**Six-axis robot arm, 130 kg, 3.2 m**

**Who needs it**
- We are a specialist maker selling through dealers to car-body shops, foundries and machine shops.
- They spot-weld, handle parts and tend machines. The dealer installs and repairs the arm on site.

**The job**
- A floor-mounted six-axis industrial robot arm, run from our separate cabinet.
- Payload 130 kg, with its centre of mass 300 mm in front of the tool flange.
- Reach 3.2 m from the first axis to the wrist centre.
- Speed at least 80°/s on the three main axes and 100°/s on the wrist axes.
- Range at least ±150° about the base, ±250° of wrist roll and ±100° of wrist tilt.
- Return to a taught point within 0.2 mm at the flange.

**Limits**
- Mass 1,400 kg at most.
- Foot within 1,300 × 900 mm.
- 5 to 45 °C, with weld spatter, dust and splashes.

**Must fit**
- Tool flange to ISO 9409-1-160-11-M12.
- Floor plate: eight M24 bolts on an 800 mm circle, in pairs 15° apart about the diagonals, and two 45 mm guide sleeves.
- Cabinet: six three-phase outputs, up to 400 V and 16 A continuous; 24 V for brakes and electronics; one serial link.

**Safety and service**
- ISO 10218-1. The three main axes need stops that hold a loaded arm at full speed. Each axis can be freed by hand when the drives are off.
- Joint positions survive four years without power.
- Any motor can be changed with the other motors in place.

**Business**
- 1,500 a year.
- Works cost at most €24,000, without cabinet.
- A version with 250 mm less reach follows. It should share all but a few pieces.

The designer's answer:

## What the load does at 3.2 m

With the arm level, the payload at the flange face loads the shoulder with 130 × 9.81 × 3.08 m = 3.9 kN m. Links, motors and wrist bring this to about 11.7 kN m, an estimate still to be tested. The shoulder is therefore the first problem. The second is mass far out: each kilogram at the wrist costs the shoulder about 28 N m.

The links are 320 mm forward to the shoulder, 1,280 mm of lower arm, a 200 mm elbow offset and 1,592 mm of forearm. With the lower arm at its 85° limit, the reach is 320 + 1,275 + 1,605 = 3,200 mm.

## Choices that set the layout

| Question | Chosen | Alternative | Why it loses |
|---|---|---|---|
| Holding the shoulder | Spring balancer, about 166 kg | Counterweight 0.5 m behind the joint | 6,800 / (9.81 × 0.5) = 1,390 kg, the whole mass target |
| | | Bare drive | Must hold 11.7 kN m, twice the 5.68 kN m rating |
| Driving the wrist | Motors 5 and 6 in the wrist | Motors at the elbow, nested shafts in the forearm | Shafts fill the cable passage and change with every reach |
| Gears of axes 4 and 5 | Own spur gears, flanks not ground | Two more bought cycloidal reducers | Less play, but the cost aim decides against them |
| Forearm length | Shaft plus bolted 450 mm extender | One long casting | The shorter version needs a new shaft casting |

## Taking weight off the shoulder

Three nested springs pull on a crank of 150 mm. They give 28 kN with the arm upright and 46 kN at 85°, where the lever is 148 mm: 46 × 0.148 = 6.8 kN m. The rod moves 154 mm. By estimate, drive 2 then holds 5.2 kN m at most over the range, or 5.6 with the load 300 mm off the flange.

The pull also tilts the shoulder reducer. With axis 1 at rated torque the tilt is an estimated 14.7 kN m, against 15 allowed; at its peak torque it is 22.5, against 30 allowed momentarily. The middle spring is wound the other way, so the coils cannot mesh.

## Torque, axis by axis

| Axis | Motor, N m × ratio | Rated after gear losses, kN m | Worst weight held, kN m | Speed, °/s |
|---|---|---|---|---|
| 1 | 26 × 190.7 | 4.20 | none, vertical axis | 100 |
| 2 | 26 × 257 | 5.68 | 5.6 | 90 |
| 3 | 26 × 216 | 4.78 | about 4.4 | 90 |
| 4 | 20 × 54.8 | 1.04 | about 0.7 | 170 |
| 5 | 11.5 × 95.6 | 1.04 | about 0.7 | 120 |
| 6 | 5.2 × 121 | 0.525 | load up to 0.41 m off axis | 190 |

Axis 3 carries payload 2.7, wrist 1.5 and forearm 0.2 kN m. Axis 2 needs 15 rpm × 257 = 3,855 rpm, just within the motor's 3,900. One motor type serves axes 1 to 3, so the dealer stocks one spare.

Bought cycloidal reducers with built-in main bearings carry axes 1, 2, 3 and 6. Axis 1's is hollow for the cables. The forearm turns in two taper roller bearings, 160 × 220 and 110 × 170 mm. A crossed roller bearing locates the wrist tilt in the stiff gear cheek; the thin cable cheek takes radial load only.

## Iron near the floor, aluminium far out

| Pieces | Material | Process |
|---|---|---|
| Base, frame, lower arm, elbow housing, forearm shaft, tilt housing, balancer housing | Ductile iron | Sand cast with cores, machined |
| Trunnion brackets, rod eye; guide sleeve, piston | Ductile iron | Sand cast, machined; turned from bar |
| Extender, wrist fork, elbow, wrist and motor covers | Aluminium A356 | Sand cast with cores, machined |
| Gears and pinions | 16MnCr5 | Turned, hobbed, case-hardened, seats ground |
| Tool flange, cable guide, support trunnion, pull rod, spacers, pins | 42CrMo4 | Turned, drilled or milled where needed |
| Plates, flat covers, guards, cable brackets, shims, bearing clamp ring | Mild steel S235 | Laser-cut, bent where needed |
| Springs | Spring steel | Coiled, ground, peened, preset |
| Gaskets; wrist damper | NBR | Die-cut; moulded |
| Guide liner | Acetal | Turned |
| Circuit boards | FR4 | Etched, components placed |

At 1,500 a year, sand moulds make large hollow links without metal dies. They ask for cores, draft, even walls (11 mm in the lower arm, 12 in the base) and 4 mm of stock on machined faces. Iron gives cheap stiffness near the floor. The tilt housing is iron too, although it sits far out. The extender weighs about 10 kg in aluminium and 26 in iron; the difference would load the shoulder with 16 × 9.81 × 2.17 = 340 N m. Extender, fork and both gear covers need T6 heat treatment.

The laser needs no tools for the sheet parts, which also serves the cost aim.

## Stops that give way in the right place

A pin in the base stops axis 1. A full-speed crash carries about 5.5 kJ; the pin bends about 65 mm at 87 kN and is lifted out and replaced. On axis 2, a hard polyurethane block at each end of the range takes about 3.3 kJ and is then renewed. Blocks also stop axis 3, but the energy of the loaded forearm at full speed, and whether they can take it, has yet to be calculated. A rubber damper stops the wrist tilt.

## Getting cables through six joints

One harness starts at two sockets on the foot. It rises through axis 1, where 470 mm stands free: 170° / 0.47 m = 362° per metre. Single wires and pairs in a loose braid suit this twist better than one jacketed cable. The harness then loops past axes 2 and 3 and twists inside the forearm. Motor 6 has its own lead, coiled round axis 5 so that it bends instead of twisting.

A box on the frame holds the resolver board, battery and brake-release board. Its six buttons lie sunk in a guard.

## Assembly and motor changes

1. Bolt reducer 1 to the frame, and set both on the base.
2. Add reducer 2, motors 1 and 2, and the lower arm.
3. Hoist on the elbow with reducer 3. Insert the forearm shaft, then its gears, cover and motors.
4. Bolt on extender and fork, and build the wrist.
5. Fit harness and covers. Hang the closed balancer and pin its eye.

Pinions are drawn into the hollow motor shafts by a screw, so no fitting force passes through the motor bearings. Motor 3 leaves past motor 4: 40 mm out, 16 down, 22 further out, then down and away.

## Check against the brief

- **Payload:** to be tested; by estimate drive 2 holds 5.6 of its 5.68 kN m, and its reducer bears 14.7 of 15 kN m of tilt. Both margins are thin. Before release I must work out the heating of drives 2 and 3 over a working cycle at 45 °C, and how often axis 1 may use its peak torque; if either sum fails, a larger motor or reducer is needed.
- **Reach:** met, 3,200 mm.
- **Speed:** met, at least 90°/s on the main axes and 120°/s in the wrist.
- **Range:** met, ±170°, ±300° and ±120°.
- **Repeatability:** to be tested. About 4 minutes of gear play at axis 5 is 0.23 mm at the flange, so axes 4 and 5 must end each move from the same side.
- **Mass:** missed, about 1,565 kg. Iron links keep cost down and stiffness up, at this price. To shed the 165 kg, the lower arm and elbow housing must be cast in aluminium, and the frame and base made lighter too. Aluminium saves 16 kg in every 26 at equal walls, but is only about 0.4 times as stiff, so thicker walls take part of that back; how much, at what cost, and whether the lugs that meet the stop blocks of axes 2 and 3 still hold, has to be worked out.
- **Foot:** met, about 1,180 × 780 mm.
- **Environment:** to be tested. Boards and wrist motors are closed in, but the forearm's rear hole stays open; whether the harness bears dust and splashes there, or the hole needs a cover, must be settled first.
- **Tool flange and floor plate:** met. The flange has 11 M12 threads and a 12 mm pin hole on a 160 mm circle, round a 100 mm recess. The foot has eight 30 mm holes for M24 on an 800 mm circle, in pairs 15° apart about the diagonals, and two 45 mm bores for the sleeves.
- **Cabinet:** met for continuous load, 14 A of the 16 at most per motor at rated torque, and for the serial link, a single RS-485 line; peaks of 42 A, 5.2 A at 24 V for brakes and measurement board, and an input for the motors' thermistors are to be agreed.
- **ISO 10218-1:** a button frees each axis while the 24 V supply is on; stops and full conformity are to be tested. In a power cut the buttons alone could not free a person pinned by the arm, so a 24 V battery pack of 2 Ah must come with each arm and be kept charged beside the cell; pack and plug are not in the model yet, and have to be added. With the cabinet switched off, the pack's plug takes the place of the cabinet's in the power socket on the foot, and feeds the buttons only. The largest brake draws 1 A, so the pack can hold it open for 2 Ah / 1 A = 2 hours. The arm must be slung or propped before a button is pressed, as a freed axis can sink further onto that person.
- **Position memory:** to be tested; at an assumed drain of 50 µA the battery lasts 2.6 Ah / 50 µA = 5.9 years.
- **Motor changes:** met, after covers and plugs are removed, oil is drained where the motor closes a gear case, and the arm is propped, since each brake comes off with its motor.
- **Volume:** 1,500 a year suits the chosen processes; capacity is to be tested.
- **Works cost:** not costed; the full parts list and the assembly hours have to be priced against the €24,000 before release. Sand castings, sheet brackets, a shared main motor and unground gear flanks serve it.
- **Shorter version:** met in layout, with a 200 mm extender and a shorter harness.

The harness remains a wearing part. First castings of frame, lower arm, balancer housing, extender and fork need X-raying for voids.

The model that follows still has the heavy castings. I will not release it until they are changed.

design.py (build123d, millimetres) builds the pieces and their assembly, and ends with product, the parts list, where each made piece names the folder of its shop programs. Its other words: bodies: what moves as one, the first standing still; joins: how the copies of a body hold; joints: a tree, each at 0 in the pose drawn; loops: pins that close a linkage; couples: gears, screws, belts and cables; springs: their two ends; order: each copy with the way it comes from, and how far; show: about six seconds of the product at work; stands: false if it is held, hung or bolted down; mounted: what a wall, door or bench holds; yearly: how many are made in a year; spec: the ratings, loads, sizes and flows of such a product; drives: what moves each axis; tools: tool points with their payload; harnesses: wires and cables with their ends, holds and runs, cut to length; tolerances: datums, sizes and fits that matter, by piece. Part 1 of 5:

FILE: design.py
"""Six-axis industrial robot arm: 130 kg payload, 3.2 m reach, spring balancer on axis 2.

Each link has its own axes: x forward, y to the robot's left, z up, with the arm at its zero position.
Turned pieces and bought units lie along their own z."""

import math
from collections import namedtuple
from functools import cache

from build123d import *


# ---------------------------------------------------------------- places, patterns and machined features

FRONT, REAR, LEFT, RIGHT, UP, DOWN = (1, 0, 0), (-1, 0, 0), (0, 1, 0), (0, -1, 0), (0, 0, 1), (0, 0, -1)
PITCH = {4: 0.7, 5: 0.8, 6: 1, 8: 1.25, 10: 1.5, 12: 1.75, 16: 2}
CLEARANCE = {4: 4.5, 5: 5.5, 6: 6.6, 8: 9, 10: 11, 12: 13.5, 16: 17.5}
CAP_HEAD = {4: (7, 3), 5: (8.5, 4), 6: (10, 5), 8: (13, 6), 10: (16, 8), 12: (18, 10), 16: (24, 14)}  # ISO 4762: head, key
STOCK = 4  # on every machined face of a casting
LEAD_IN, EDGE_BREAK = 0.8, 0.5
DRILL_POINT = 140
SLIP = 0.04  # play of a spigot, taken off the shaft
PRESS, SHRINK = 0.05, 0.09  # of a gear on its shaft: put on cold, or at 180 C over a chilled shaft
SEAT_PRESS, JOURNAL_PRESS, SMALL_BEARING = 0.04, 0.02, 60  # of a bearing's outer and inner ring; under that size, half as much
GASKET, GASKET_GAP = 1, 0.8  # as cut, as squeezed

# An outline is a list of corners (u, v) or (u, v, radius); one corner alone is a circle. "way" points out of the metal.
Flat = namedtuple("Flat", "way level outline band", defaults=[None])  # a milled face; band: metal lies only so far inside the outline
Bore = namedtuple("Bore", "way at d depth opening fit lead_in", defaults=[0, True, True])  # opening: the hole in its floor
Holes = namedtuple("Holes", "way points d depth pitch through reamed", defaults=[0, False, False])  # with a pitch they are tapped
Sinks = namedtuple("Sinks", "way points d height")  # spot faces and counterbores, from their floors
Breaks = namedtuple("Breaks", "way level outlines mouths", defaults=[False])  # edges that a hand meets are chamfered: round a face, or round the mouths in it
Screws = namedtuple("Screws", "size length grip way points")  # points lie on the tapped face
Clip = namedtuple("Clip", "d seat way along")  # a P-clip: the seat of its screw, and the way the cable runs
Gear = namedtuple("Gear", "module teeth shift z0 z1 backlash", defaults=[0.04])  # its teeth are thin by that share of the module
Ring = namedtuple("Ring", "bore outer width")  # a bearing, seal, bush or nut


def polar(radius, angle, centre=(0, 0)):
    return centre[0] + radius * math.cos(math.radians(angle)), centre[1] + radius * math.sin(math.radians(angle))


def circle_of(count, radius, start=0, centre=(0, 0)):
    return [polar(radius, start + 360 * k / count, centre) for k in range(count)]


def on_x(x, points):
    return [(x, u, v) for u, v in points]


def on_y(y, points):
    return [(u, y, v) for u, v in points]


def on_z(z, points):
    return [(u, v, z) for u, v in points]


def grid(us, vs):
    return [(u, v) for u in us for v in vs]


def oblong(u0, u1, v0, v1, radius=0):
    return [(u0, v0, radius), (u1, v0, radius), (u1, v1, radius), (u0, v1, radius)]


def square(centre, side, radius=0):
    return oblong(centre[0] - side / 2, centre[0] + side / 2, centre[1] - side / 2, centre[1] + side / 2, radius)


def sector(inner, outer, start, end, centre=(0, 0), radius=0):
    """A lug with radial flanks."""
    return [(*polar(inner, start, centre), 0), (*polar(outer, start, centre), radius), (*polar(outer, end, centre), radius), (*polar(inner, end, centre), 0)]


def both_sides(half):
    """An outline that is symmetric about u, from its upper half, listed with u rising."""
    return [(u, -v, r) for u, v, r in half] + half[::-1]


def inset(outline, by):
    """A convex, anticlockwise outline, moved inward."""
    moved = []
    for before, corner, after in zip(outline[-1:] + outline, outline, outline[1:] + outline[:1]):
        here = Vector(corner[:2])
        a, b = (here - Vector(before[:2])).normalized(), (Vector(after[:2]) - here).normalized()
        point = here + Vector(-a.Y - b.Y, a.X + b.X) * (by / (1 + a.dot(b)))
        moved.append((point.X, point.Y, max(corner[2] - by, 4)))
    return moved


def on_edges(outline, spots):
    """Points on an outline's edges, each given as (edge, share of its length)."""
    ends = outline[1:] + outline[:1]
    return [tuple(round(outline[k][i] + (ends[k][i] - outline[k][i]) * share, 1) for i in (0, 1)) for k, share in spots]


def seat(at, way, across=None):
    """The place of a piece whose own z points along way."""
    return Location(Plane(at, x_dir=across or (LEFT if abs(way[0]) > 0.5 else FRONT), z_dir=way))


def point_in(place, point=(0, 0, 0)):
    return tuple(round(v, 4) for v in (place * Pos(*point)).position)


def way_in(place, way=UP):
    return tuple(round(v, 6) + 0 for v in (place * Pos(*way)).position - place.position)


def shifted(point, way, by):
    return tuple(p + w * by for p, w in zip(point, way))


def carried(place, screws):
    """A unit's screws, in the axes of the link on which the unit has that place."""
    return screws._replace(way=way_in(place, screws.way), points=[point_in(place, p) for p in screws.points])


def heads(screws):
    return [shifted(p, screws.way, screws.grip) for p in screws.points]


def tapped(screws, through=0):
    pitch = PITCH[screws.size]
    return Holes(screws.way, screws.points, screws.size, through or math.ceil(screws.length - screws.grip + 1.5 * pitch), pitch, bool(through))


def cleared(screws, from_joint=False):
    if from_joint:
        return Holes(tuple(-w + 0 for w in screws.way), screws.points, CLEARANCE[screws.size], screws.grip, through=True)
    return Holes(screws.way, heads(screws), CLEARANCE[screws.size], screws.grip, through=True)


def sunk(screws, height):
    return Sinks(screws.way, heads(screws), CAP_HEAD[screws.size][0] + 2, height)


def broken_mouths(way, points, d):
    k = [abs(w) for w in way].index(1)
    return Breaks(way, points[0][k], [[(*p[:k], *p[k + 1:], d / 2)] for p in points], True)


def meshing(centre, turn, gear, mate_centre, mate):
    """The turn at which a mate's teeth fall into the gaps of a gear."""
    line = math.degrees(math.atan2(mate_centre[1] - centre[1], mate_centre[0] - centre[0]))
    return line + 180 + ((line - turn) * gear.teeth + 180) / mate.teeth


def housed(bearing):
    return bearing.outer - SEAT_PRESS / (1 + (bearing.outer < SMALL_BEARING))


def journal(bearing):
    return bearing.bore + JOURNAL_PRESS / (1 + (bearing.outer < SMALL_BEARING))


def centres(gear, mate):
    return gear.module * (gear.teeth + mate.teeth) / 2


# ---------------------------------------------------------------- axes

SHOULDER = (320, 780)  # axis 2: forward of axis 1, above the floor
ARM_LENGTH, ELBOW_OFFSET, FOREARM_LENGTH, FLANGE_REACH = 1280, 200, 1592, 200
POSE = {1: -119, 2: 44.5, 3: -9.5, 4: 0, 5: 55, 6: 0}
RANGE = {1: (-170, 170), 2: (-65, 85), 3: (-180, 70), 4: (-300, 300), 5: (-120, 120), 6: (-360, 360)}

FRAME = Rot(0, 0, 180)
BASE = FRAME * Rot(0, 0, -POSE[1])
ARM_ON_FRAME = Pos(SHOULDER[0], 0, SHOULDER[1]) * Rot(0, POSE[2], 0)
ARM = FRAME * ARM_ON_FRAME
ELBOW = ARM * Pos(0, 0, ARM_LENGTH) * Rot(0, POSE[3], 0) * Pos(0, 0, ELBOW_OFFSET)
WRIST = ELBOW * Pos(FOREARM_LENGTH, 0, 0)
TILT = WRIST * Rot(0, POSE[5], 0)

# ---------------------------------------------------------------- motors, pinions and reducers

# A motor's flange face is z = 0 and its shaft points to +z. stem: the pinion's diameter, flats and interference in the hollow shaft end.
Motor = namedtuple("Motor", "side length flange notch bolt_radius screw spigot shaft stem stem_screw pinion block sockets")
# The stem's loose tip finds its flats by hand, and is 7 into them before the tight land meets the bore. By then the screw has 6 or more of thread,
# and it draws the land home with 9 kN at most, all within the shaft. Land and shoulder grip with 1.6 times the motor's peak torque or more.
SHAFT_END, STEM_DEPTH, STEM_FLATS, FLATS_PLAY, SPIGOT_HEIGHT = 4, 32, 20, 0.1, 7
STEM_LAND = SHAFT_END - STEM_DEPTH + STEM_FLATS
PINION_COLLAR, PINION_COVE = (30, 7), 5  # where the neck is thinner than the stem, it runs into a collar with a cove
MAIN_MOTOR = Motor(177, 255, 22, 37, 100, (12, 40), 130, 40, (22, 17, 0.03), (8, 100), Gear(2, 18, 0, 33, 53),
                   (38, 36, -192, -164), [((108, v, -164), UP) for v in (-18, 18)])
MOTOR_4 = Motor(142, 250, 15, 30, 82.5, (10, 30), 110, 36, (22, 17, 0.03), (8, 100), Gear(1.5, 13, 0.5, 27, 51),
                (30, 30, -125, -95), [((86, v, -125), DOWN) for v in (-14, 14)])
MOTOR_5 = Motor(126, 200, 14, 26, 72.5, (8, 30), 80, 36, (22, 17, 0.03), (8, 120), Gear(2, 18, 0, 42, 65),
                (18, 19, -160, -120), [((72, 19, z), LEFT) for z in (-130, -150)])
MOTOR_6 = Motor(100, 190, 11, 21, 57.5, (6, 20), 80, 26, (13, 10, 0.02), (5, 80), Gear(1, 18, 0, 18, 30),
                (3, 10, -96, -58), [((53, 0, -77), FRONT)])
O_RING_CORD, O_RING_LAND, O_RING_GROOVE = 2.5, 2, (2, 3.4)  # groove: depth, width
BRAKE_SPAN, RESOLVER_SPAN = (30, 62), (10, 28)  # from a motor's rear end
# The made gears run at fixed centres with their flanks as hobbed and press-quenched, where a gear works would grind them
# The last stages of axes 4 and 5 are hobbed with 0.18 of backlash. Growth and ovality in the quench and the place of the bores take 0.17 of it at worst,
# and usually leave 0.1: with the stages before, 4 minutes of arc at the joint. Both axes therefore end each move from the same side.
LAST_BACKLASH, FINE_BACKLASH, GROUND_BACKLASH = 0.03, 0.06, 0.025  # module 3; the large wheel of module 1.5; the gears of the reducers

Reducer = namedtuple("Reducer", "flange body carrier back front output floor motor crank cranks journal pins case_screws output_screws")
REDUCER_2 = Reducer(395, 353, 315, -34, 84, 105, -58, -89, Gear(2, 72, 0, -54, -35, GROUND_BACKLASH), 3, 44, 64,
                    Screws(12, 60, 36, UP, on_z(0, circle_of(30, 187, 6))), Screws(16, 60, 35, UP, on_z(105, circle_of(18, 100, 10))))
REDUCER_3 = Reducer(325, 284, 250, -30, 64, 78, -54, -85, Gear(2, 57, 0, -50, -31, GROUND_BACKLASH), 3, 36, 68,
                    Screws(12, 50, 30, UP, on_z(0, circle_of(24, 152, 7.5))), Screws(16, 60, 35, UP, on_z(78, circle_of(18, 100, 10))))
REDUCER_6 = Reducer(190, 156, 130, -14, 38, 48, -29, -45, Gear(1, 54, 0, -26, -16, GROUND_BACKLASH), 2, 16, 40,
                    Screws(8, 35, 22, UP, on_z(0, circle_of(12, 86, 15))), Screws(10, 25, 11, UP, on_z(48, circle_of(10, 38, 18))))
REDUCER_GAP = 0.1


def motor_screws(motor):
    return Screws(*motor.screw, motor.flange, DOWN, on_z(0, circle_of(4, motor.bolt_radius, 45)))


def pinion_screw(motor):
    bottom = SHAFT_END - STEM_DEPTH - 1
    return Screws(*motor.stem_screw, motor.pinion.z1 - bottom, UP, [(0, 0, bottom)])


def motor_seat(place, motor, wall):
    """The spigot's bore and the four threads for a motor."""
    return [Bore(way_in(place, DOWN), point_in(place), motor.spigot, wall, motor.spigot), tapped(carried(place, motor_screws(motor)))]


def flange_room(reducer):
    return reducer.flange / 2 + 3.5


def reducer_seat(place, reducer):
    """The pilot bore and the threads for a reducer's case."""
    return [Bore(way_in(place), point_in(place), reducer.body, 1 - reducer.back, reducer.body - 2 * STOCK), tapped(carried(place, reducer.case_screws))]


# ---------------------------------------------------------------- small fittings

CLIP_WIDTH, CLIP_BAND, CLIP_REACH, CLIP_BOSS = 15, 2, 11, 11
TRUNK, ARM_BUNDLE, WRIST_BUNDLE, LAST_BUNDLE = 20, 20, 14, 11  # the harness, from the base outward
PLUG = (16, 1.5, 12, 21)  # DIN 908 M16 x 1.5: thread, pitch, length, collar
BUFFER_LENGTH, BUFFER_HEIGHT, BUFFER_HALF, BUFFER_HEEL = {2: 60, 3: 40}, {2: 86, 3: 44}, 24, 6  # by axis
BUFFER_SCREW, OVERRUN = {2: (6, 90, 78), 3: (6, 25, 14)}, {2: 0.5, 3: 1.5}  # a block is met so many degrees past the range
DOWEL, DOWEL_PLAY = (8, 20), 0.1  # ISO 2338; it has play only beside a spigot
GAUGE_PIN = (8, 12)  # each axis is zeroed with pins in reamed holes
EARTH_BOSS = 11
EQUIPMENT = (12, 16, PITCH[12])  # threads for the user's equipment


def clip_screws(*clips):
    return [Screws(6, 10, CLIP_BAND, clip.way, [clip.seat]) for clip in clips]


def clip_seat(clip):
    return [Sinks(clip.way, [clip.seat], 2 * CLIP_BOSS + 3, STOCK + 1), tapped(*clip_screws(clip))]


def clip_place(clip):
    return seat(clip.seat, clip.way, tuple(Vector(clip.along).cross(Vector(clip.way))))


def earth_screw(way, at):
    return Screws(6, 8, 1, way, [at])


def earth_seat(screws):
    """The spot face under the ring terminal is kept free of paint."""
    return [Sinks(screws.way, screws.points, 2 * EARTH_BOSS + 3, STOCK + 1), tapped(screws)]


def buffer_place(axis, centre, y, way, radius, angle, sense):
    """The middle of a buffer's struck edge, on its seat; x runs on toward the abutment."""
    (u, v), (du, dv) = polar(radius, angle + sense * OVERRUN[axis], centre), polar(sense, angle + sense * OVERRUN[axis] + 90)
    return seat((u, y, v), way, (du, 0, dv))


def buffer_screws(axis):
    """They only keep the block in place: the abutment takes the blow."""
    return Screws(*BUFFER_SCREW[axis], UP, on_z(0, grid([BUFFER_LENGTH[axis] - 11], (-12, 12))))


def gauge_holes(way, points, through=0):
    return Holes(way, points, GAUGE_PIN[0], through or GAUGE_PIN[1], through=bool(through), reamed=True)


def oil_ports(way, points, wall):
    return [Sinks(way, points, PLUG[3] + 3, 3), Holes(way, points, PLUG[0], wall, PLUG[1], True)]


def dowel_holes(way, points, play=0):
    return Holes(way, points, DOWEL[0] + play, DOWEL[1] / 2 + 1, reamed=True)


# ---------------------------------------------------------------- base

FOOT_RADIUS, FOOT_HALF, FOOT_REAR, FOOT_LIFT, BASE_WALL = 432, 391, -666, 8, 12
RIM_TOP, CONE_TOP, NECK_RADIUS, NECK_TOP = 92, 124, 228, 180
FLOOR_PAD, FLOOR_CIRCLE, FLOOR_HOLE, FLOOR_SPOT = 90, 400, 30, 46
FEET = (45, 135, 225, 315)
FLOOR_HOLES = [polar(FLOOR_CIRCLE, diagonal + side) for diagonal in FEET for side in (-7.5, 7.5)]  # for M24
FRONT_RECESS = [(118, 420, 0), (145, 320, 30), (285, 188, 30), (440, 240, 0), (440, 420, 0)]
REAR_RECESS = [(-122, 420, 0), (-245, 244, 60), (-322, 182, 20), (-356, 215, 10), (-356, 420, 0)]
HOOD_SIDE = [(FOOT_REAR - 3, FOOT_LIFT), (-352, FOOT_LIFT), (-362, 110), (-425, 203, 12), (-625, 203, 40), (-655, 214, 40), (-750, 214, 6)]
HOOD_RIB = [(-440, 60), (-320, 60), (-324, 207, 30), (-415, 207), (-440, 190)]
HOOD_CHAMFER, HOOD_RIB_WIDTH = 22, 28
CORNER_ROOM, FOOT_WEB = -190, 16  # the corners behind the round foot are cored out so far forward, and a web ties each rear foot to the flank
HOOD_RECESS = oblong(-376, 376, -93, 92, 24)  # it leaves the overhang as thick as the hood
PANEL_X, PANEL_Z, PANEL_SHEET = -636, 105, 6.35
PANEL, PANEL_WINDOW = oblong(-250, 250, -76, 76, 10), oblong(-225, 225, -54, 54, 20)
PANEL_PLACE = seat((PANEL_X, 0, PANEL_Z), REAR)
PANEL_SCREWS = Screws(6, 16, PANEL_SHEET + GASKET_GAP, UP, on_z(0, grid((-238, -80, 80, 238), (-65, 65))))
POWER_SOCKET_AT, POWER_SOCKET = (-60, 0), (112, 36)  # size 24 B bulkhead housing
SIGNAL_SOCKET_AT, SIGNAL_SOCKET = (80, 0), 24  # M23 flange socket
SOCKET_FLANGE = 4
POWER_SOCKET_SCREWS = Screws(4, 10, SOCKET_FLANGE, UP, on_z(0, grid((-65, 65), (-16, 16))))
SIGNAL_SOCKET_SCREWS = Screws(4, 10, SOCKET_FLANGE, UP, on_z(0, grid((-14, 14), (-14, 14))))
STOP_ANGLE, STOP_RADIUS, STOP_LUG_TOP = 75, 283, 158
STOP_LUG = [(215, -62, 0), (310, -62, 30), (340, -48, 30), (388, -48, 5), (388, 48, 5), (340, 48, 30), (310, 62, 30), (215, 62, 0)]
# The stop pin stands in the lug, and lifts out, bent or not, when the flat of the deck is turned over it. It bears the drive's peak, 42 kN, and yields at 51.
# A crash at full speed, 5.5 kJ, bends it by 65 mm at 87 kN, above its thick shank
STOP_SEAT, STOP_SHANK, STOP_SHANK_LENGTH, STOP_TIP = STOP_LUG_TOP + 2, 62, 120, 174
STOP_PLACE = Rot(0, 0, STOP_ANGLE) * Pos(STOP_RADIUS, 0, STOP_SEAT)
STOP_PAD = oblong(-42, 70, -42, 42, 41)
STOP_SLEEVE, STOP_WASHER = Ring(39, 50, 34), Ring(13, 37, 3)  # the sleeve is stretched over the tip, and the washer laps the shank
STOP_PIN_STEPS = [(STOP_SHANK - SLIP, -STOP_SHANK_LENGTH, 0), (54, 0, 4), (48, 20, STOP_TIP - STOP_SLEEVE.width), (STOP_SLEEVE.bore + 1, STOP_TIP - STOP_SLEEVE.width, STOP_TIP)]
STOP_SCREW = Screws(12, 20, STOP_WASHER.width, UP, [(46, 0, 0)])
STOP_BOSS, STOP_BOSS_FOOT, STOP_DRAIN, STOP_RIB = 54, 24, 40, (-160, 300, 20)  # under the lug; rib: from, to, thickness

# Reducer 1 is drawn in the axes of base and frame.
CARRIER_1, CARRIER_1_FOOT, CARRIER_1_CORE = 390, 170, 340
CASE_1, CASE_1_FOOT, CASE_1_TOP, CASE_1_PILOT, POCKETS, POCKET_WIDTH = 484, 257, 337, 370, 20, 33
CENTRE_GEAR, CENTRE_HUB, CYCLOID_1 = Gear(2, 132, 0, 341, 358, GROUND_BACKLASH), Ring(106, 130, 60), 26
CENTRE_RACE = (160, 24)  # the centre gear's ball bearing
BASE_BORE = 170
BASE_SCREWS = Screws(16, 60, 35, DOWN, on_z(CARRIER_1_FOOT, circle_of(18, 165)))
CASE_1_RADIUS = 220
CASE_1_SCREWS = Screws(16, 40, 15, DOWN, on_z(CASE_1_TOP, circle_of(POCKETS, CASE_1_RADIUS, 180 / POCKETS)))
GUIDE, GUIDE_FLANGE = Ring(88, 100, 216), (144, 8)
GUIDE_SCREWS = Screws(6, 16, GUIDE_FLANGE[1], DOWN, on_z(0, circle_of(4, 62, 45)))
GUIDE_PLACE = Pos(0, 0, CARRIER_1_FOOT)
GUIDE_RING = GUIDE.outer + 4 * O_RING_GROOVE[0] - 2 * O_RING_CORD  # the spigot that its O-ring would also fit
TUBE_SEAL = Ring(100, 120, 12)
LINER, LINER_COLLAR, LINER_EDGE = Ring(76, GUIDE.bore + 0.08, 232), (98, 8), 2  # it hangs in the steel guide by its collar, and stands out below it
DRAIN_ANGLE, DRAIN_RADIUS, DRAIN_BORE, DRAIN_Z = 130, 152, 10, 222  # a gallery in the carrier empties the gear room and the lower main bearing
DRAIN_PLACE = Rot(0, 0, DRAIN_ANGLE) * seat((CARRIER_1 / 2 - 1, 0, DRAIN_Z), FRONT)
DRAIN_PORT = (way_in(DRAIN_PLACE), [point_in(DRAIN_PLACE)], PLUG[2] + 4)
BASE_CLIP = Clip(TRUNK, (-345, -TRUNK / 2 - CLIP_REACH, 72), DOWN, FRONT)
BASE_EARTH = earth_screw(DOWN, (-350, 46, 72))
GAUGE_1 = gauge_holes(UP, [(*polar(STOP_RADIUS, 160), CONE_TOP)], through=24)  # the frame's striker is turned against a gauge post in it

BASE_CUTS = [
    *[Flat(DOWN, 0, [(*polar(radius, diagonal + side), 33) for radius, side in ((345, -21), (470, -17), (470, 17), (345, 21))]) for diagonal in FEET],
    Flat(DOWN, CARRIER_1_FOOT - BASE_SCREWS.grip, [(0, 0, 196)], 114),
    *[Bore(DOWN, (*polar(FLOOR_CIRCLE, diagonal), 0), 45, 20) for diagonal in FEET[::2]],  # guide sleeves of the foundation
    *clip_seat(BASE_CLIP), *earth_seat(BASE_EARTH),
    Flat(UP, NECK_TOP, [(0, 0, NECK_RADIUS + 10)], 52),
    Bore(UP, (0, 0, NECK_TOP), CARRIER_1, NECK_TOP - CARRIER_1_FOOT, BASE_BORE),
    cleared(BASE_SCREWS, from_joint=True), GAUGE_1,
    Flat(UP, STOP_SEAT, [(*polar(STOP_RADIUS + 24, STOP_ANGLE), 72)]), Bore(UP, point_in(STOP_PLACE), STOP_SHANK, STOP_SHANK_LENGTH, STOP_DRAIN), tapped(carried(STOP_PLACE, STOP_SCREW)),
    Sinks(UP, on_z(FLOOR_PAD - 2, FLOOR_HOLES), FLOOR_SPOT, 4),
    Holes(UP, on_z(FLOOR_PAD - 2, FLOOR_HOLES), FLOOR_HOLE, FLOOR_PAD - 2, through=True),
    Breaks(UP, NECK_TOP, [[(0, 0, NECK_RADIUS + 0.2)]]), Breaks(UP, STOP_SEAT, [[(*point_in(STOP_PLACE, (u, v, 0))[:2], r) for u, v, r in STOP_PAD]]),
    broken_mouths(UP, on_z(FLOOR_PAD, FLOOR_HOLES), FLOOR_SPOT), broken_mouths(UP, on_z(FLOOR_PAD - 2, FLOOR_HOLES), FLOOR_HOLE),
    tapped(carried(PANEL_PLACE, PANEL_SCREWS), through=BASE_WALL),
]

# ---------------------------------------------------------------- balancer: z runs from the trunnions to the eye

BALANCER_Y, TRUNNION, CRANK = -208, (-280, 680), polar(150, 190)
EYE_AT = point_in(ARM_ON_FRAME, (CRANK[0], BALANCER_Y, CRANK[1]))
TRUNNION_AT = (TRUNNION[0], BALANCER_Y, TRUNNION[1])
EYE_Z = math.dist(EYE_AT, TRUNNION_AT)
BALANCER = FRAME * Pos(*TRUNNION_AT) * Rot(0, math.degrees(math.atan2(EYE_AT[0] - TRUNNION[0], EYE_AT[2] - TRUNNION[1])), 0)
CAN_RADIUS, CAN_WALL, CAN_REAR, CAN_FRONT, CAN_FLOOR, CAN_NOSE = 156, 12, -150, 345, 323, 378
CAN_FLANGE, CAN_FLANGE_END, CAN_FLAT, NOSE_RADIUS = 180, -86, 172, 84
TRUNNION_SHOULDER, TRUNNION_BUSH = 189.5, Ring(50, 55, 40)
TRUNNION_D, TRUNNION_END = TRUNNION_BUSH.bore - 0.08, 232
BRACKET_INNER, BRACKET_WIDTH, BRACKET_RADIUS, BRACKET_SEAT, BRACKET_HALF = 190, 68, 68, 70, 106
BRACKET_SCREWS = Screws(16, 70, 46, REAR, on_x(BRACKET_SEAT, grid((-86, 86), [BRACKET_WIDTH / 2])))
BRACKET_PLACES = [seat(shifted(TRUNNION_AT, way, BRACKET_INNER), way) for way in (LEFT, RIGHT)]
BRACKET_YS = [point_in(place, (0, 0, BRACKET_WIDTH / 2))[1] for place in BRACKET_PLACES]
END_PLATE, END_COVER = Ring(90, 356, 9.53), Ring(0, 280, 3.04)
JACK_RADIUS = 125  # four M12 screws, put in for the purpose, push the piston forward while the eye is fitted or taken off
END_SCREWS = Screws(10, 25, END_PLATE.width, DOWN, on_z(CAN_REAR, circle_of(8, 163, 22.5)))
END_COVER_SCREWS = Screws(6, 10, END_COVER.width, DOWN, on_z(CAN_REAR - END_PLATE.width, circle_of(4, JACK_RADIUS, 67.5)))
ROD_BUSH, SLEEVE_PILOT, SLEEVE_FLANGE, SLEEVE_LENGTH, SLEEVE_MOUTH = Ring(55, 60, 40), 100, (148, 14), 190, (84, 46)
SLEEVE_SCREWS = Screws(8, 20, 6, UP, on_z(0, circle_of(6, 62)))
SLEEVE_PLACE = Pos(0, 0, CAN_NOSE)
EYE_RADIUS, EYE_WIDTH, EYE_NECK, EYE_BEARING = 62, 56, 105, Ring(40, 80, 28)
EYE_SHOULDER, EYE_GROOVE, EYE_CIRCLIP = 70, 2.65, Ring(72, 83.5, 2.5)  # DIN 472, 80 x 2.5
EYE_LIP, SPACER_COLLAR = (50, 7), (60, 2, 5)  # a lip of the eye shuts the spacer in by its collar, and centres it for the pin
ROD_LENGTH, ROD_THREAD, ROD_STUD, PISTON_BORE = 420, (36, 3), 43, 40
ROD_FLATS = (50, 8, 60)  # for a spanner: across, from, to
PISTON_STEPS = [(276, -79, -54), (222, -54, -40), (166, -40, -28), (122, -28, 0)]  # a seat and a pilot for each spring
PISTON_BACK, PISTON_WELL = -49, 84  # the nut's seat, in a well that takes its socket
PISTON_NUT = Ring(36, 55, 36)  # DIN 985, M36 x 3
PISTON_Z = EYE_Z - EYE_NECK - ROD_LENGTH
# Three nested springs pull with 28 kN when the arm is upright and 46 kN at 85 degrees, which is 6.8 kN m at the shoulder
# A full stroke takes their corrected shear stress from 480 to 790 MPa. The middle one is wound the other way, so that they cannot mesh.
# They must be end-ground, shot-peened and preset, and go out to a spring works for it.
Spring = namedtuple("Spring", "wire outer coils free hand floor seat")
OUTER_SPRING, MIDDLE_SPRING, INNER_SPRING = [Spring(*sizes, PISTON_Z + level) for sizes, (*_, level) in zip(
    [(28, 280, 6.5, 690, "right", CAN_FLOOR), (22, 212, 8.5, 660, "left", CAN_FLOOR + 8), (16, 156, 12.5, 670, "right", CAN_FLOOR + 16)], PISTON_STEPS)]
PIN_HEAD, PIN_LENGTH, PIN_SPACER = 50, (-74, 72), Ring(40.2, 49, 20.5)  # along the pin, from the bearing's middle
PIN_SEAT = -EYE_BEARING.width / 2 - PIN_SPACER.width
PIN_PLACE = seat((CRANK[0], BALANCER_Y, CRANK[1]), RIGHT)
PIN_SCREW = Screws(12, 150, 130, UP, [(0, 0, PIN_LENGTH[0] - 1.5)])

CAN_CUTS = [
    Flat(DOWN, CAN_REAR, [(0, 0, CAN_FLANGE + 8)], 50), tapped(END_SCREWS),
    Flat(UP, CAN_NOSE, [(0, 0, 94)], 52), Bore(UP, (0, 0, CAN_NOSE), SLEEVE_PILOT, CAN_NOSE - INNER_SPRING.floor, SLEEVE_PILOT), tapped(carried(SLEEVE_PLACE, SLEEVE_SCREWS)),
    Breaks(DOWN, CAN_REAR, [[(0, 0, CAN_FLANGE)]]), Breaks(UP, CAN_NOSE, [[(0, 0, NOSE_RADIUS)]]),
]
BRACKET_CUTS = [
    Flat(FRONT, BRACKET_SEAT, oblong(-BRACKET_HALF - 20, BRACKET_HALF + 20, -20, BRACKET_WIDTH + 16, 33)), cleared(BRACKET_SCREWS, from_joint=True),
    Flat(DOWN, 0, oblong(-BRACKET_RADIUS - 12, BRACKET_SEAT + 16, -BRACKET_HALF - 16, BRACKET_HALF + 16, 33)),
    Bore(DOWN, (0, 0, 0), TRUNNION_BUSH.outer, 46),
    sunk(BRACKET_SCREWS, 4),
]
EYE_OUTLINE = both_sides([(-EYE_NECK - STOCK, EYE_WIDTH / 2, 5), (-56, EYE_WIDTH / 2, 12), (-32, EYE_RADIUS, 52), (EYE_RADIUS, EYE_RADIUS, EYE_RADIUS - 1)])
EYE_CUTS = [
    Flat(UP, EYE_WIDTH / 2, oblong(-EYE_NECK - 14, EYE_RADIUS + 10, -EYE_RADIUS - 10, EYE_RADIUS + 10, 33)),
    Bore(UP, (0, 0, EYE_WIDTH / 2), housed(EYE_BEARING), (EYE_WIDTH + EYE_BEARING.width) / 2, EYE_SHOULDER),
    Bore(UP, (0, 0, -EYE_BEARING.width / 2), EYE_SHOULDER, (EYE_WIDTH - EYE_BEARING.width) / 2 - EYE_LIP[1], fit=False),
    Bore(UP, (0, 0, EYE_LIP[1] - EYE_WIDTH / 2), *EYE_LIP, EYE_LIP[0], False), Breaks(UP, EYE_WIDTH / 2, [inset(EYE_OUTLINE, 0.7)]),
    Flat(REAR, -EYE_NECK, [(0, 0, 52)]), Holes(REAR, [(-EYE_NECK, 0, 0)], ROD_THREAD[0], ROD_STUD + 5, ROD_THREAD[1]),
    Sinks(REAR, [(-EYE_NECK + 7, 0, 0)], ROD_THREAD[0] + 1, 7),
]

# ---------------------------------------------------------------- frame

DECK_RADIUS, DECK_FLAT, DECK_UNDER, DECK_TOP, GEAR_ROOM_1 = 310, 240, 340, 390, 364
DECK_RIM, DECK_SEAT = 38, 251
DECK_BLOCK, DECK_BLOCK_TOP = [(-272, -64, 6), (-336, -60, 8), (-316, -130, 40), (-256, -164, 6)], 438
DRUM = [(0, 0), (241, 0, 5), (231, 116, 6), (210, 116, 3), (206, 104, 3), (194, 104, 3), (184, 160, 8), (0, 160)]  # radius, y
CHEEK_Y, WALL_Y, CRADLE_FRONT = 115, 48, -168
CHEEK = [(283, DECK_UNDER + 2), (527, 690), (440, 640), (410, 577, 20), (373, 502, 25), (271, 478, 40), (135, 521, 10), (135, 492, 10), (186, DECK_UNDER + 2)]
# The pedestal is a closed section from deck to drum, cored through the floor of the boards' box; drum and box are blended into it
PEDESTAL, PEDESTAL_Y = [(180, 380), (296, 380), (462, 620), (150, 700), (120, 670), (140, 590, 150), (140, 490)], 94
PEDESTAL_CORE, PEDESTAL_CORE_Y = [(194, 398, 20), (282, 398, 20), (376, 538, 20), (240, 540, 60), (162, 588, 20), (164, 490, 40)], (26, 68)
PEDESTAL_WINDOW = oblong(192, 248, 428, 520, 27)
DRUM_BLEND, BOX_BLEND = 45, 24
CRADLE_X = TRUNNION[0] + BRACKET_SEAT
WALL = [(CRADLE_X + 2, 380), (300, 380), (505, 675), (110, 830), (62, 722, 70), (-40, 694, 150), (-128, 698, 40), (-172, 786, 25), (CRADLE_X + 2, 786)]
ARCH = oblong(-56, 112, DECK_TOP - 1, 560, 24)
CRADLE = [(40, 380), (40, 786), (-16, 786, 8), (-16, 500, 186), (-400, 500, 186), (-400, 786, 8), (-463, 786, 8), (-463, 530, 90), (-225, 380)]  # y, z
# The cradle's far arm carries half of the balancer's pull, and is thickened toward its root
# Its top and the far trunnion bracket stay below the top of the balancer
CRADLE_PADS = [oblong(y - 33, y + 33, TRUNNION[1] - 109, TRUNNION[1] + 109, 8) for y in BRACKET_YS]  # seats of the trunnion brackets
CRADLE_RIB = [(-150, 380), (-150, 500), *CRADLE[4:]]
CRADLE_RIB_SIDE = [(CRADLE_FRONT - 5, 370), (CRADLE_FRONT + 42, 370), (CRADLE_FRONT + 30, 470, 100), (CRADLE_FRONT + 30, 600, 60), (CRADLE_FRONT - 5, 740)]
WALL_LUG = [(-52, 690), (-128, 690), (-112, 768, 5), (-58, 738, 5)]
WALL_PADS, WALL_PAD_Y, WALL_PAD_HOLES = (98, -141), 62, (608, 657)
MOTOR_1_AT = polar(centres(MAIN_MOTOR.pinion, CENTRE_GEAR), 97.5)
MOTOR_1_PLACE = seat((*MOTOR_1_AT, DECK_TOP + 3), DOWN, FRONT)
MOTOR_1_SEAT, MOTOR_1_THROAT = SPIGOT_HEIGHT + 2, 112  # below the spigot its bore narrows, and leaves a wall to the nearest screw of reducer 1
REDUCER_2_Y = 46
REDUCER_2_PLACE = seat((SHOULDER[0], REDUCER_2_Y, SHOULDER[1]), RIGHT, DOWN)
MOTOR_2_PLACE = REDUCER_2_PLACE * Pos(0, 0, REDUCER_2.motor)
MOTOR_2_Y, MOTOR_2_POCKET = REDUCER_2_Y - REDUCER_2.motor, 208
BOX_CENTRE, BOX_Y, BOX_FLOOR, BOX_SHEET = (177, 474), -100, -10, 3.04
BOX_LID, BOX_ROOM = oblong(-115, 115, -78, 78, 10), oblong(-99, 99, -62, 62, 12)
BOX_PLACE = seat((BOX_CENTRE[0], BOX_Y, BOX_CENTRE[1]), RIGHT)
BOX_SCREWS = Screws(6, 16, BOX_SHEET + GASKET_GAP, UP, on_z(0, grid((-104, 0, 104), (-69, 69))))
BOX_ENTRY, BOX_GROMMET = (-52, 490), Ring(22, 44, 17)
GROMMET_PLACE = seat((BOX_CENTRE[0] + BOX_LID[0][0] - 1, *BOX_ENTRY), FRONT)
BOARD, BOARD_CORNER = 1.6, 4
MEASURING_SOCKETS = {"J1": 34, "J2": -25, "J3": 9}  # along the edge
MEASURING_BOARD, MEASURING_PLACE = (100, 112), BOX_PLACE * Pos(44, 0, -78)
MEASURING_SCREWS = Screws(4, 8, BOARD, UP, on_z(0, grid((-44, 42), (-48, 48))))
BATTERY, BATTERY_PLACE = (52, 30, 16), BOX_PLACE * Pos(-52, -42, -84)
BATTERY_SCREWS = Screws(4, 8, 2, UP, on_z(0, grid((-32, 32), [0])))
SPACER_HEIGHT = 15
BRAKE_BOARD, BRAKE_PLACE = (100, 84), BOX_PLACE * Pos(42, 0, GASKET_GAP - SPACER_HEIGHT - BOARD)
BRAKE_POSTS, BRAKE_SOCKET_PEGS = grid((-44, 44), (-36, 36)), grid([-43.3], (-14.7, 14.7))
BUTTONS, BUTTON_CAP, BOOT_HOLE = grid((-8, 14, 36), (14, -14)), 10, 14
BRAKE_BOARD_SCREWS = Screws(4, 8, BOARD, DOWN, on_z(BOARD, BRAKE_POSTS))
GUARD, GUARD_SHEET, GUARD_HOLE = oblong(-51, 51, -43, 43, 7), 9.53, 19  # each button lies 5 deep in a well that takes one fingertip
BRAKE_POST_SCREWS = Screws(4, 20, BOX_SHEET + GUARD_SHEET, UP, on_z(BOARD + SPACER_HEIGHT, BRAKE_POSTS))
STRIKER_1, STRIKER_1_SPAN = [(22, 298, 4), (22, 342, 8), (64, 354, 0)], (260, 308)  # half of the lug that meets the stop pin, and its radii
# Each end of the collar round the arm's hub meets a hard block. It takes the 3.3 kJ of the loaded, outstretched arm at full speed in 15 mm, at 280 kN, and is then renewed.
HUB_COLLAR_FLANKS, BUFFER_2_RADIUS, BUFFER_2_Y = (38, 100), 231, -2
BUFFER_2_PLACES = [buffer_place(2, SHOULDER, BUFFER_2_Y, RIGHT, BUFFER_2_RADIUS, flank - end, sense) for flank, end, sense in zip(HUB_COLLAR_FLANKS, RANGE[2][::-1], (-1, 1))]
ABUTMENT_2 = [(-2, -BUFFER_HALF, 0), (20, -BUFFER_HALF, 0), (80, -38, 80), (138, -74, 4), (160, -40, 10), (150, 16, 20), (60, BUFFER_HALF, 0), (-2, BUFFER_HALF, 3)]  # with the buffer's seat
ABUTMENT_2_SIDE = [(-10, -20), (40, -20), (70, -45), (165, -45), (165, 25), (100, BUFFER_HEIGHT[2], 12), (-10, BUFFER_HEIGHT[2])]
BALANCER_ROOM = [(0, -40), (330, -40), (356, -76), (356, -120), (0, -120)]  # what its nose sweeps: radius, y
GAUGE_2_AT = polar(226, HUB_COLLAR_FLANKS[1] + 1)  # the collar touches a gauge post in the drum when the arm is upright
BRACKET_SHEET, BRACKET_BEND = 6.35, 9  # cable brackets
SHOULDER_BRACKET_PLACE = Pos(105, -242, DECK_TOP + 3)
SHOULDER_BRACKET_HALF, SHOULDER_BRACKET_FOOT = 40, (-66, 16)
SHOULDER_BRACKET_LEG = [(SHOULDER_BRACKET_HALF, 32), (150, 70, 10), (150, 118, 10), (80, 118, 10), (-SHOULDER_BRACKET_HALF, 45, 10)]  # x, z
SHOULDER_BRACKET_SCREWS = Screws(8, 20, BRACKET_SHEET, UP, on_z(0, grid((-25, 25), [0])))
SHOULDER_CLIP = Clip(ARM_BUNDLE, (128, SHOULDER_BRACKET_FOOT[0] - BRACKET_SHEET, 98), RIGHT, (-0.4, 0, -0.9))
LOOP_GUARD_PLACE = seat((CRADLE_X + 16, BRACKET_YS[1] - 33 - BRACKET_SHEET, TRUNNION[1]), LEFT)  # it shields the harness's loop at axis 2
LOOP_GUARD_TOP, LOOP_GUARD_SPAN, LOOP_GUARD_FLANGE = -120, (90, 480), 60
LOOP_GUARD_WEB = [(LOOP_GUARD_SPAN[1], -40, 15), (60, 58, 20), (-14, 58, 8), (-14, -58, 8), (LOOP_GUARD_SPAN[0], -90, 6)]
LOOP_GUARD_SCREWS = Screws(8, 20, BRACKET_SHEET, DOWN, on_z(BRACKET_SHEET, grid([0], (-42, 42))))
RISER_Y, RISER_Z, RISER_LOOP = -8, 600, 124  # the trunk rises along axis 1 to a clip high on the wall, and comes down again behind it
RISER_CLIPS = [Clip(TRUNK, (-TRUNK / 2 - CLIP_REACH, RISER_Y, RISER_Z), RIGHT, UP), Clip(TRUNK, (TRUNK / 2 + CLIP_REACH - RISER_LOOP, RISER_Y, RISER_Z), RIGHT, DOWN)]
FRAME_PORTS = [(UP, [(-110, -110, DECK_TOP - 1)], 25), (LEFT, on_y(159, circle_of(2, 124, -90, SHOULDER)), 55)]  # axis 1 is filled, and its level dipped, from the deck

FRAME_CUTS = [
    Flat(DOWN, CASE_1_TOP, [(0, 0, 256)], 80),
    Bore(DOWN, (0, 0, CASE_1_TOP), CASE_1_PILOT, 9, CASE_1_PILOT - 2 * STOCK),
    Bore(DOWN, (0, 0, GEAR_ROOM_1), TUBE_SEAL.outer, TUBE_SEAL.width + 1, GUIDE.outer + 6),
    tapped(CASE_1_SCREWS),
    Flat(UP, DECK_TOP + 3, oblong(50, 160, -290, -210, 26)), tapped(carried(SHOULDER_BRACKET_PLACE, SHOULDER_BRACKET_SCREWS)),
    Flat(UP, DECK_TOP + 3, square(MOTOR_1_AT, 192, 26)), tapped(carried(MOTOR_1_PLACE, motor_screws(MAIN_MOTOR))),
    Bore(UP, point_in(MOTOR_1_PLACE), MAIN_MOTOR.spigot, MOTOR_1_SEAT, MOTOR_1_THROAT),
    Bore(UP, point_in(MOTOR_1_PLACE, (0, 0, MOTOR_1_SEAT)), MOTOR_1_THROAT, DECK_TOP + 3 - MOTOR_1_SEAT - GEAR_ROOM_1, MOTOR_1_THROAT, False),
    Flat(RIGHT, REDUCER_2_Y, [(*SHOULDER, flange_room(REDUCER_2) - 2)], 30),
    *reducer_seat(REDUCER_2_PLACE, REDUCER_2),
    gauge_holes(RIGHT, [(SHOULDER[0] + GAUGE_2_AT[0], 0, SHOULDER[1] + GAUGE_2_AT[1])]),
    Flat(RIGHT, BOX_Y, oblong(46, 308, DECK_TOP + 4, 568, 26), 40), tapped(carried(BOX_PLACE, BOX_SCREWS)),
    *[cut for screws in (carried(MEASURING_PLACE, MEASURING_SCREWS), carried(BATTERY_PLACE, BATTERY_SCREWS)) for cut in (Sinks(RIGHT, screws.points, 13, STOCK + 1), tapped(screws))],
    Flat(LEFT, MOTOR_2_Y, square(SHOULDER, MOTOR_2_POCKET - 8, 26)), *motor_seat(MOTOR_2_PLACE, MAIN_MOTOR, REDUCER_2.floor - REDUCER_2.motor),
    Holes(LEFT, on_y(WALL_PAD_Y, grid(WALL_PADS[1:], WALL_PAD_HOLES) + grid(WALL_PADS[:1], WALL_PAD_HOLES)), *EQUIPMENT),
    *[Flat(REAR, CRADLE_X, oblong(y - 48, y + 48, 555, 805, 26)) for y in BRACKET_YS], *[tapped(carried(place, BRACKET_SCREWS)) for place in BRACKET_PLACES],
    *[cut for port in FRAME_PORTS for cut in oil_ports(*port)],
    Breaks(DOWN, CASE_1_TOP, [[(0, 0, DECK_SEAT)]]), Breaks(REAR, CRADLE_X, CRADLE_PADS),
]
FRAME_JIG_HOLES = [tapped(screws) for screws in (*clip_screws(*RISER_CLIPS), carried(LOOP_GUARD_PLACE, LOOP_GUARD_SCREWS), *[carried(place, buffer_screws(2)) for place in BUFFER_2_PLACES])]

# ---------------------------------------------------------------- lower arm: axis 2 is its y axis

ARM_ROWS = [  # z, rear and front x, outer and inner y
    (0, -150, 185, -236, -97), (140, -122, 210, -288, -95), (280, -58, 210, -316, -95), (420, -84, 190, -322, -98), (560, -128, 166, -326, -115),
    (700, -166, 146, -332, -148), (840, -198, 138, -338, -182), (980, -220, 144, -342, -200), (1120, -216, 152, -340, -205), (1270, -160, 158, -324, -215)]
ARM_WALL, ARM_CORNERS = 11, (48, 16)  # corner radii: outer side, inner side
HUB_FACE, HUB_OUTER, HUB_FLOOR = -8, BALANCER_Y - PIN_LENGTH[1], -98
HUB = [(0, HUB_FACE + STOCK), (204, HUB_FACE + STOCK), (204, -45, 4), (190, -50), (190, -78), (203, -92, 6), (194, HUB_OUTER, 16), (0, HUB_OUTER)]  # radius, y
HUB_ROOM = [(0, HUB_FLOOR), (170, HUB_FLOOR, 12), (189, -135, 20), (182, HUB_OUTER + 14, 12), (119, HUB_OUTER + 14), (119, -330), (0, -330)]
HEAD_RADIUS, HEAD_Y, HEAD_OUTER = 168, -271, -330
SCREW_WELL, WELL_EYE = 119, 130
SCOOP = [(0, HEAD_Y + STOCK), (184, HEAD_Y + STOCK), (236, -261), (304, -107), (0, -107)]  # room for the elbow housing
HUB_Y, HUB_STEP = REDUCER_2_Y - REDUCER_2.output, REDUCER_2_Y - REDUCER_2.front - 4
REDUCER_3_Y = -197
OUTPUT_2_PLACE = seat((0, REDUCER_2_Y, 0), RIGHT, DOWN)
OUTPUT_3_PLACE = seat((0, REDUCER_3_Y, ARM_LENGTH), RIGHT, FRONT)
ARM_SCREWS = [carried(OUTPUT_2_PLACE, REDUCER_2.output_screws), carried(OUTPUT_3_PLACE, REDUCER_3.output_screws)]
EAR, EAR_SLOT = sector(110, 300, 160, 222), 66  # both ears are solid sectors of the hub
EYE_ROOM = [(-82, -108, 20), (-82, 60, 20), (-122, 128, 8), (-260, 190), (-260, -210), (-14, -210)]
HUB_MOUTH = oblong(-40, 150, 20, 215, 50)  # for the harness
ARM_WINDOWS = [oblong(5, 115, 320, 450, 30), oblong(-70, 20, 640, 800, 30)]
WINDOW_FLARE = [(-324, -1), (-303, 18)]  # y, wider by: behind the cover's pad, so that the pad is hardly thicker than the wall
ARM_COVER, ARM_COVER_Y, ARM_COVER_SHEET = oblong(-73, 73, -83, 83, 30), -328, 3.04
ARM_COVER_PLACE, ARM_COVER_PAD = seat((60, ARM_COVER_Y, 385), RIGHT), inset(ARM_COVER, -2)
ARM_COVER_SCREWS = Screws(6, 10, ARM_COVER_SHEET, UP, on_z(0, grid((-57, 57), (-67, 67))))
ARM_BAR, ARM_BAR_Y = grid((-44, 106), [656]), -118
ARM_BOSSES, ARM_BOSS_Y = grid((-39, 111), [497]), -86
HUB_COLLAR = [(186, -108), (268, -108), (266, -52, 6), (186, -50)]  # radius, y
HUB_COLLAR_BLEND, BLEND_FLANKS = [(260, -100), (302, -100), (260, -80)], (54, 94)
HUB_LUG_WIDTH, HUB_LUG_Y = 12, (-56, -9)  # at both ends of the collar
HUB_LUGS = [sector(188, 256, start, start + HUB_LUG_WIDTH, radius=2) for start in (HUB_COLLAR_FLANKS[0], HUB_COLLAR_FLANKS[1] - HUB_LUG_WIDTH)]
STRIKER_FLANKS, STRIKER_Y, BUFFER_3_RADIUS, BUFFER_3_Y = (26, 37.5), -252, 206, -258  # two lugs on the elbow housing, so many degrees from its top
BUFFER_3_PLACES = [buffer_place(3, (0, ARM_LENGTH), BUFFER_3_Y, LEFT, BUFFER_3_RADIUS, 90 + sense * STRIKER_FLANKS[1] - end, sense) for end, sense in zip(RANGE[3], (1, -1))]
BUFFER_EAR, BUFFER_EAR_BACK = (-60, 5), -294
GAUGE_3_ANGLE, GAUGE_3_POSE = 58, 60  # a pin goes through the ear into the front striker
ARM_CLIPS = [Clip(ARM_BUNDLE, (40, -225, 385), RIGHT, UP), Clip(ARM_BUNDLE, (-62, -362, 885), RIGHT, (0.1, 0, 1))]
ARM_EARTH = earth_screw(RIGHT, (-120, -350, 800))

ARM_CUTS = [
    Flat(LEFT, HUB_FACE, [(0, 0, 218)], 50), Bore(LEFT, (0, HUB_FACE, 0), REDUCER_2.body + 8, HUB_FACE - HUB_STEP, REDUCER_2.carrier, False),
    Bore(LEFT, (0, HUB_STEP, 0), REDUCER_2.carrier, HUB_STEP - HUB_Y, WELL_EYE),
    Flat(LEFT, HEAD_Y, [(0, ARM_LENGTH, 180)], 62), Bore(LEFT, (0, HEAD_Y, ARM_LENGTH), REDUCER_3.carrier, HEAD_Y - REDUCER_3_Y + REDUCER_3.output, WELL_EYE),
    *[cleared(screws, from_joint=True) for screws in ARM_SCREWS],
    *[tapped(carried(place, buffer_screws(3))) for place in BUFFER_3_PLACES],
    gauge_holes(LEFT, on_y(BUFFER_3_Y, [polar(BUFFER_3_RADIUS, GAUGE_3_ANGLE - GAUGE_3_POSE, (0, ARM_LENGTH))]), through=BUFFER_3_Y - BUFFER_EAR_BACK),
    Holes(LEFT, on_y(ARM_BAR_Y, ARM_BAR), *EQUIPMENT), Holes(LEFT, on_y(ARM_BOSS_Y, ARM_BOSSES), *EQUIPMENT),
    *[Flat(RIGHT, heads(screws)[0][1], [(0, z, SCREW_WELL - 3)], 54) for screws, z in zip(ARM_SCREWS, (0, ARM_LENGTH))],
    Bore(RIGHT, (CRANK[0], HUB_OUTER, CRANK[1]), PIN_HEAD, BALANCER_Y - HUB_OUTER + EYE_BEARING.width / 2 + PIN_SPACER.width),
    Bore(RIGHT, point_in(PIN_PLACE, (0, 0, PIN_SEAT)), EYE_BEARING.bore, PIN_SEAT - PIN_SCREW.points[0][2], lead_in=False), tapped(carried(PIN_PLACE, PIN_SCREW)),
    Flat(RIGHT, ARM_COVER_Y, oblong(-26, 146, 289, 481, 33), 45), tapped(carried(ARM_COVER_PLACE, ARM_COVER_SCREWS)),
    *[cut for clip in ARM_CLIPS for cut in clip_seat(clip)], *earth_seat(ARM_EARTH),
    Breaks(RIGHT, ARM_COVER_Y, [[(*point_in(ARM_COVER_PLACE, (u, v, 0))[::2], r) for u, v, r in ARM_COVER_PAD]]),
    *[Breaks(RIGHT, heads(screws)[0][1], [[(0, z, WELL_EYE / 2)]], True) for screws, z in zip(ARM_SCREWS, (0, ARM_LENGTH))],
    *[Breaks(RIGHT, y, [[(x, z, radius + 0.2)]]) for (x, y, z), radius in ((ARM_CLIPS[1].seat, CLIP_BOSS), (*ARM_EARTH.points, EARTH_BOSS))],
    broken_mouths(LEFT, on_y(ARM_BAR_Y, ARM_BAR), EQUIPMENT[0]), broken_mouths(LEFT, on_y(ARM_BOSS_Y, ARM_BOSSES), EQUIPMENT[0]),
]

# ---------------------------------------------------------------- elbow housing: axis 4 is its x axis

AXIS_3 = (0, -ELBOW_OFFSET)
BARREL_RADIUS, BARREL_FRONT, BARREL_FLAT = 136, 205, -106
ELBOW_DRUM, ELBOW_DRUM_Y = 176, -264
REDUCER_3_PLACE = seat((0, REDUCER_3_Y, -ELBOW_OFFSET), RIGHT, FRONT)
MOTOR_3_PLACE = REDUCER_3_PLACE * Pos(0, 0, REDUCER_3.motor)
MOTOR_3_Y = REDUCER_3_Y - REDUCER_3.motor
GEAR_CASE = [(-70, -164, 50), (124, -183, 200), (308, -149, 24), (308, 37, 30), (108, 156, 40), (-88, 156, 40), (-156, 70, 50), (-156, -75, 50)]  # y, z
GEAR_CASE_X, GEAR_FLOOR_4, GEAR_JOINT_4, GEAR_RIM_4 = -133, -158, -208, 22
# Both gear covers carry bearings: they seat metal to metal on two tight dowels, with a film of anaerobic flange sealant.
ELBOW_COVER_BACK, ELBOW_RING = -275, Ring(106, 168, 24)
ELBOW_COVER_SCREWS = Screws(8, 30, 15, REAR, on_x(GEAR_JOINT_4, on_edges(inset(GEAR_CASE, 10), [
    (0, 0.16), (0, 0.82), (1, 0.35), (1, 0.86), (3, 0.1), (4, 0.24), (4, 0.82), (6, 0.18), (6, 0.82)])))
ELBOW_DOWELS = on_edges(inset(GEAR_CASE, 11), [(2, 0.5), (5, 0.5)])
TOP_RIBS, TOP_RIB_HALF, TOP_RIB_Z, TOP_RIB_HOLE = (95, -95), 50, 148, 131
GAUGE_4_AT = (190, -56, 140)  # a pin in the forearm's cone is turned against a pin here
SIDE_PAD, SIDE_PAD_Y = oblong(96, 188, -12, 72, 8), 150
FEED_RIB, FEED_RIB_ANGLES, FEED_RIB_END = [(93, -19, 10), (130, -24), (130, 24), (93, 19, 10)], (20, 112), 134  # in the barrel: the front bearing's ring is fed through them as it freezes

# The gears of axis 4 lie along z, measured backward from the motor's seat
GEARS_4 = seat((GEAR_CASE_X, 0, 0), REAR)
FIRST_WHEEL_4, LAY_PINION_4, WHEEL_4 = Gear(1.5, 116, -0.5, 29, 49, FINE_BACKLASH), Gear(3, 14, 0.3, 49, 95, LAST_BACKLASH), Gear(3, 86, -0.3, 52, 92, LAST_BACKLASH)
WHEEL_4_ROOM = (136, -230)  # radius, rear end
LAY_4_AT = polar(centres(LAY_PINION_4, WHEEL_4), 20)
MOTOR_4_AT = polar(centres(MOTOR_4.pinion, FIRST_WHEEL_4), 0, LAY_4_AT)  # a long key passes under it to the screws of motor 3
MOTOR_4_PLACE = GEARS_4 * Pos(*MOTOR_4_AT) * Rot(0, 0, 90)
MOTOR_3_WAY = (40, 16, 22)  # motor 3 comes off past motor 4: out of mesh, down with its pinion in the spigot's bore, and out
LAY_BEARING, LAY_SHOULDER, LAY_KEY = Ring(20, 47, 14), 27, (8, 7, 18, 4)  # key: width, height, length, depth in the shaft
LAY_RACE = 29.7  # over the inner ring, which comes out: rollers and cage stay in the outer ring
LAY_BORE = LAY_BEARING.outer - SEAT_PRESS  # as P7, for the aluminium's growth
LAY_4_SPAN, END_FLOAT = (24, 98), 0.2  # between the bearings
LAY_RELIEF = (38, LAY_BEARING.width + 3)  # the floor of a seat touches the outer ring only
FRONT_BEARING, FRONT_BEARING_X, FRONT_SEAL, FRONT_SEAL_X = Ring(160, 220, 38), 140, Ring(220, 250, 15), 187  # the bearing's cone passes through the seal
REAR_BEARING, REAR_BEARING_X = Ring(110, 170, 38), -156
SHIM_4 = Ring(110.4, 122, 2.8)  # ground to suit: with the nut tight, it sets the preload of both bearings
# The wheel is shrunk on; the fit holds 3 kN m and the nut's grip 1.4 more, and the key is only a safeguard.
WHEEL_4_BORE, WHEEL_4_KEY, SPACER_4 = 108, (20, 12, 36, 7.5), Ring(110.2, 122, 29)
WHEEL_4_SEAT = (*WHEEL_4_KEY[:2], WHEEL_4_KEY[2] + WHEEL_4_KEY[0], WHEEL_4_KEY[3])  # its round ends lie beyond the square key
WHEEL_4_KEY_PLACE = seat((-203.5, WHEEL_4_BORE / 2, 0), LEFT)
FOREARM_NUT, FOREARM_NUT_PITCH, TAIL_SEAL_X = Ring(105, 140, 21), 2, -262
BRACKET_3_ANGLE = 67  # from the forearm's normal; this line stays clear of the lower arm over the whole range
ELBOW_BRACKET_PLACE = Pos(0, -160, -ELBOW_OFFSET) * Rot(0, BRACKET_3_ANGLE - 90, 0) * seat((215, 0, 0), RIGHT)
ELBOW_BRACKET_FOOT, ELBOW_BRACKET_HEIGHT, ELBOW_BRACKET_HALF, ELBOW_BRACKET_TIP = (-16, 52.5), 202, 35, (-4, 13)
ELBOW_BRACKET_TAPER, ELBOW_BRACKET_SHIFT = (30, 60), 14  # its neck stands off the foot's middle, clear of the lower arm through the stroke of both buffers
ELBOW_BRACKET_SCREWS = Screws(8, 20, BRACKET_SHEET, UP, on_z(0, grid([0], (-22, 22))))
ELBOW_BRACKET_CLIPS = [Clip(ARM_BUNDLE, (8, ELBOW_BRACKET_SHIFT, ELBOW_BRACKET_HEIGHT), UP, FRONT),
                       Clip(ARM_BUNDLE, (ELBOW_BRACKET_FOOT[1] + BRACKET_SHEET, ELBOW_BRACKET_SHIFT, 45), FRONT, DOWN)]
ELBOW_CLIP = Clip(WRIST_BUNDLE, (-170, 152, -200), LEFT, REAR)
REAR_CLIP = Clip(WRIST_BUNDLE, (ELBOW_COVER_BACK - 30, 30, -112), REAR, (0, -0.4, 0.9))
ELBOW_PORTS = (LEFT, on_y(MOTOR_3_Y - 5, [polar(122, angle, AXIS_3) for angle in (195, 270)]), 26)
ELBOW_COVER_PORTS = (REAR, on_x(ELBOW_COVER_BACK + 1, [(-30, 106), (150, -112)]), 15)
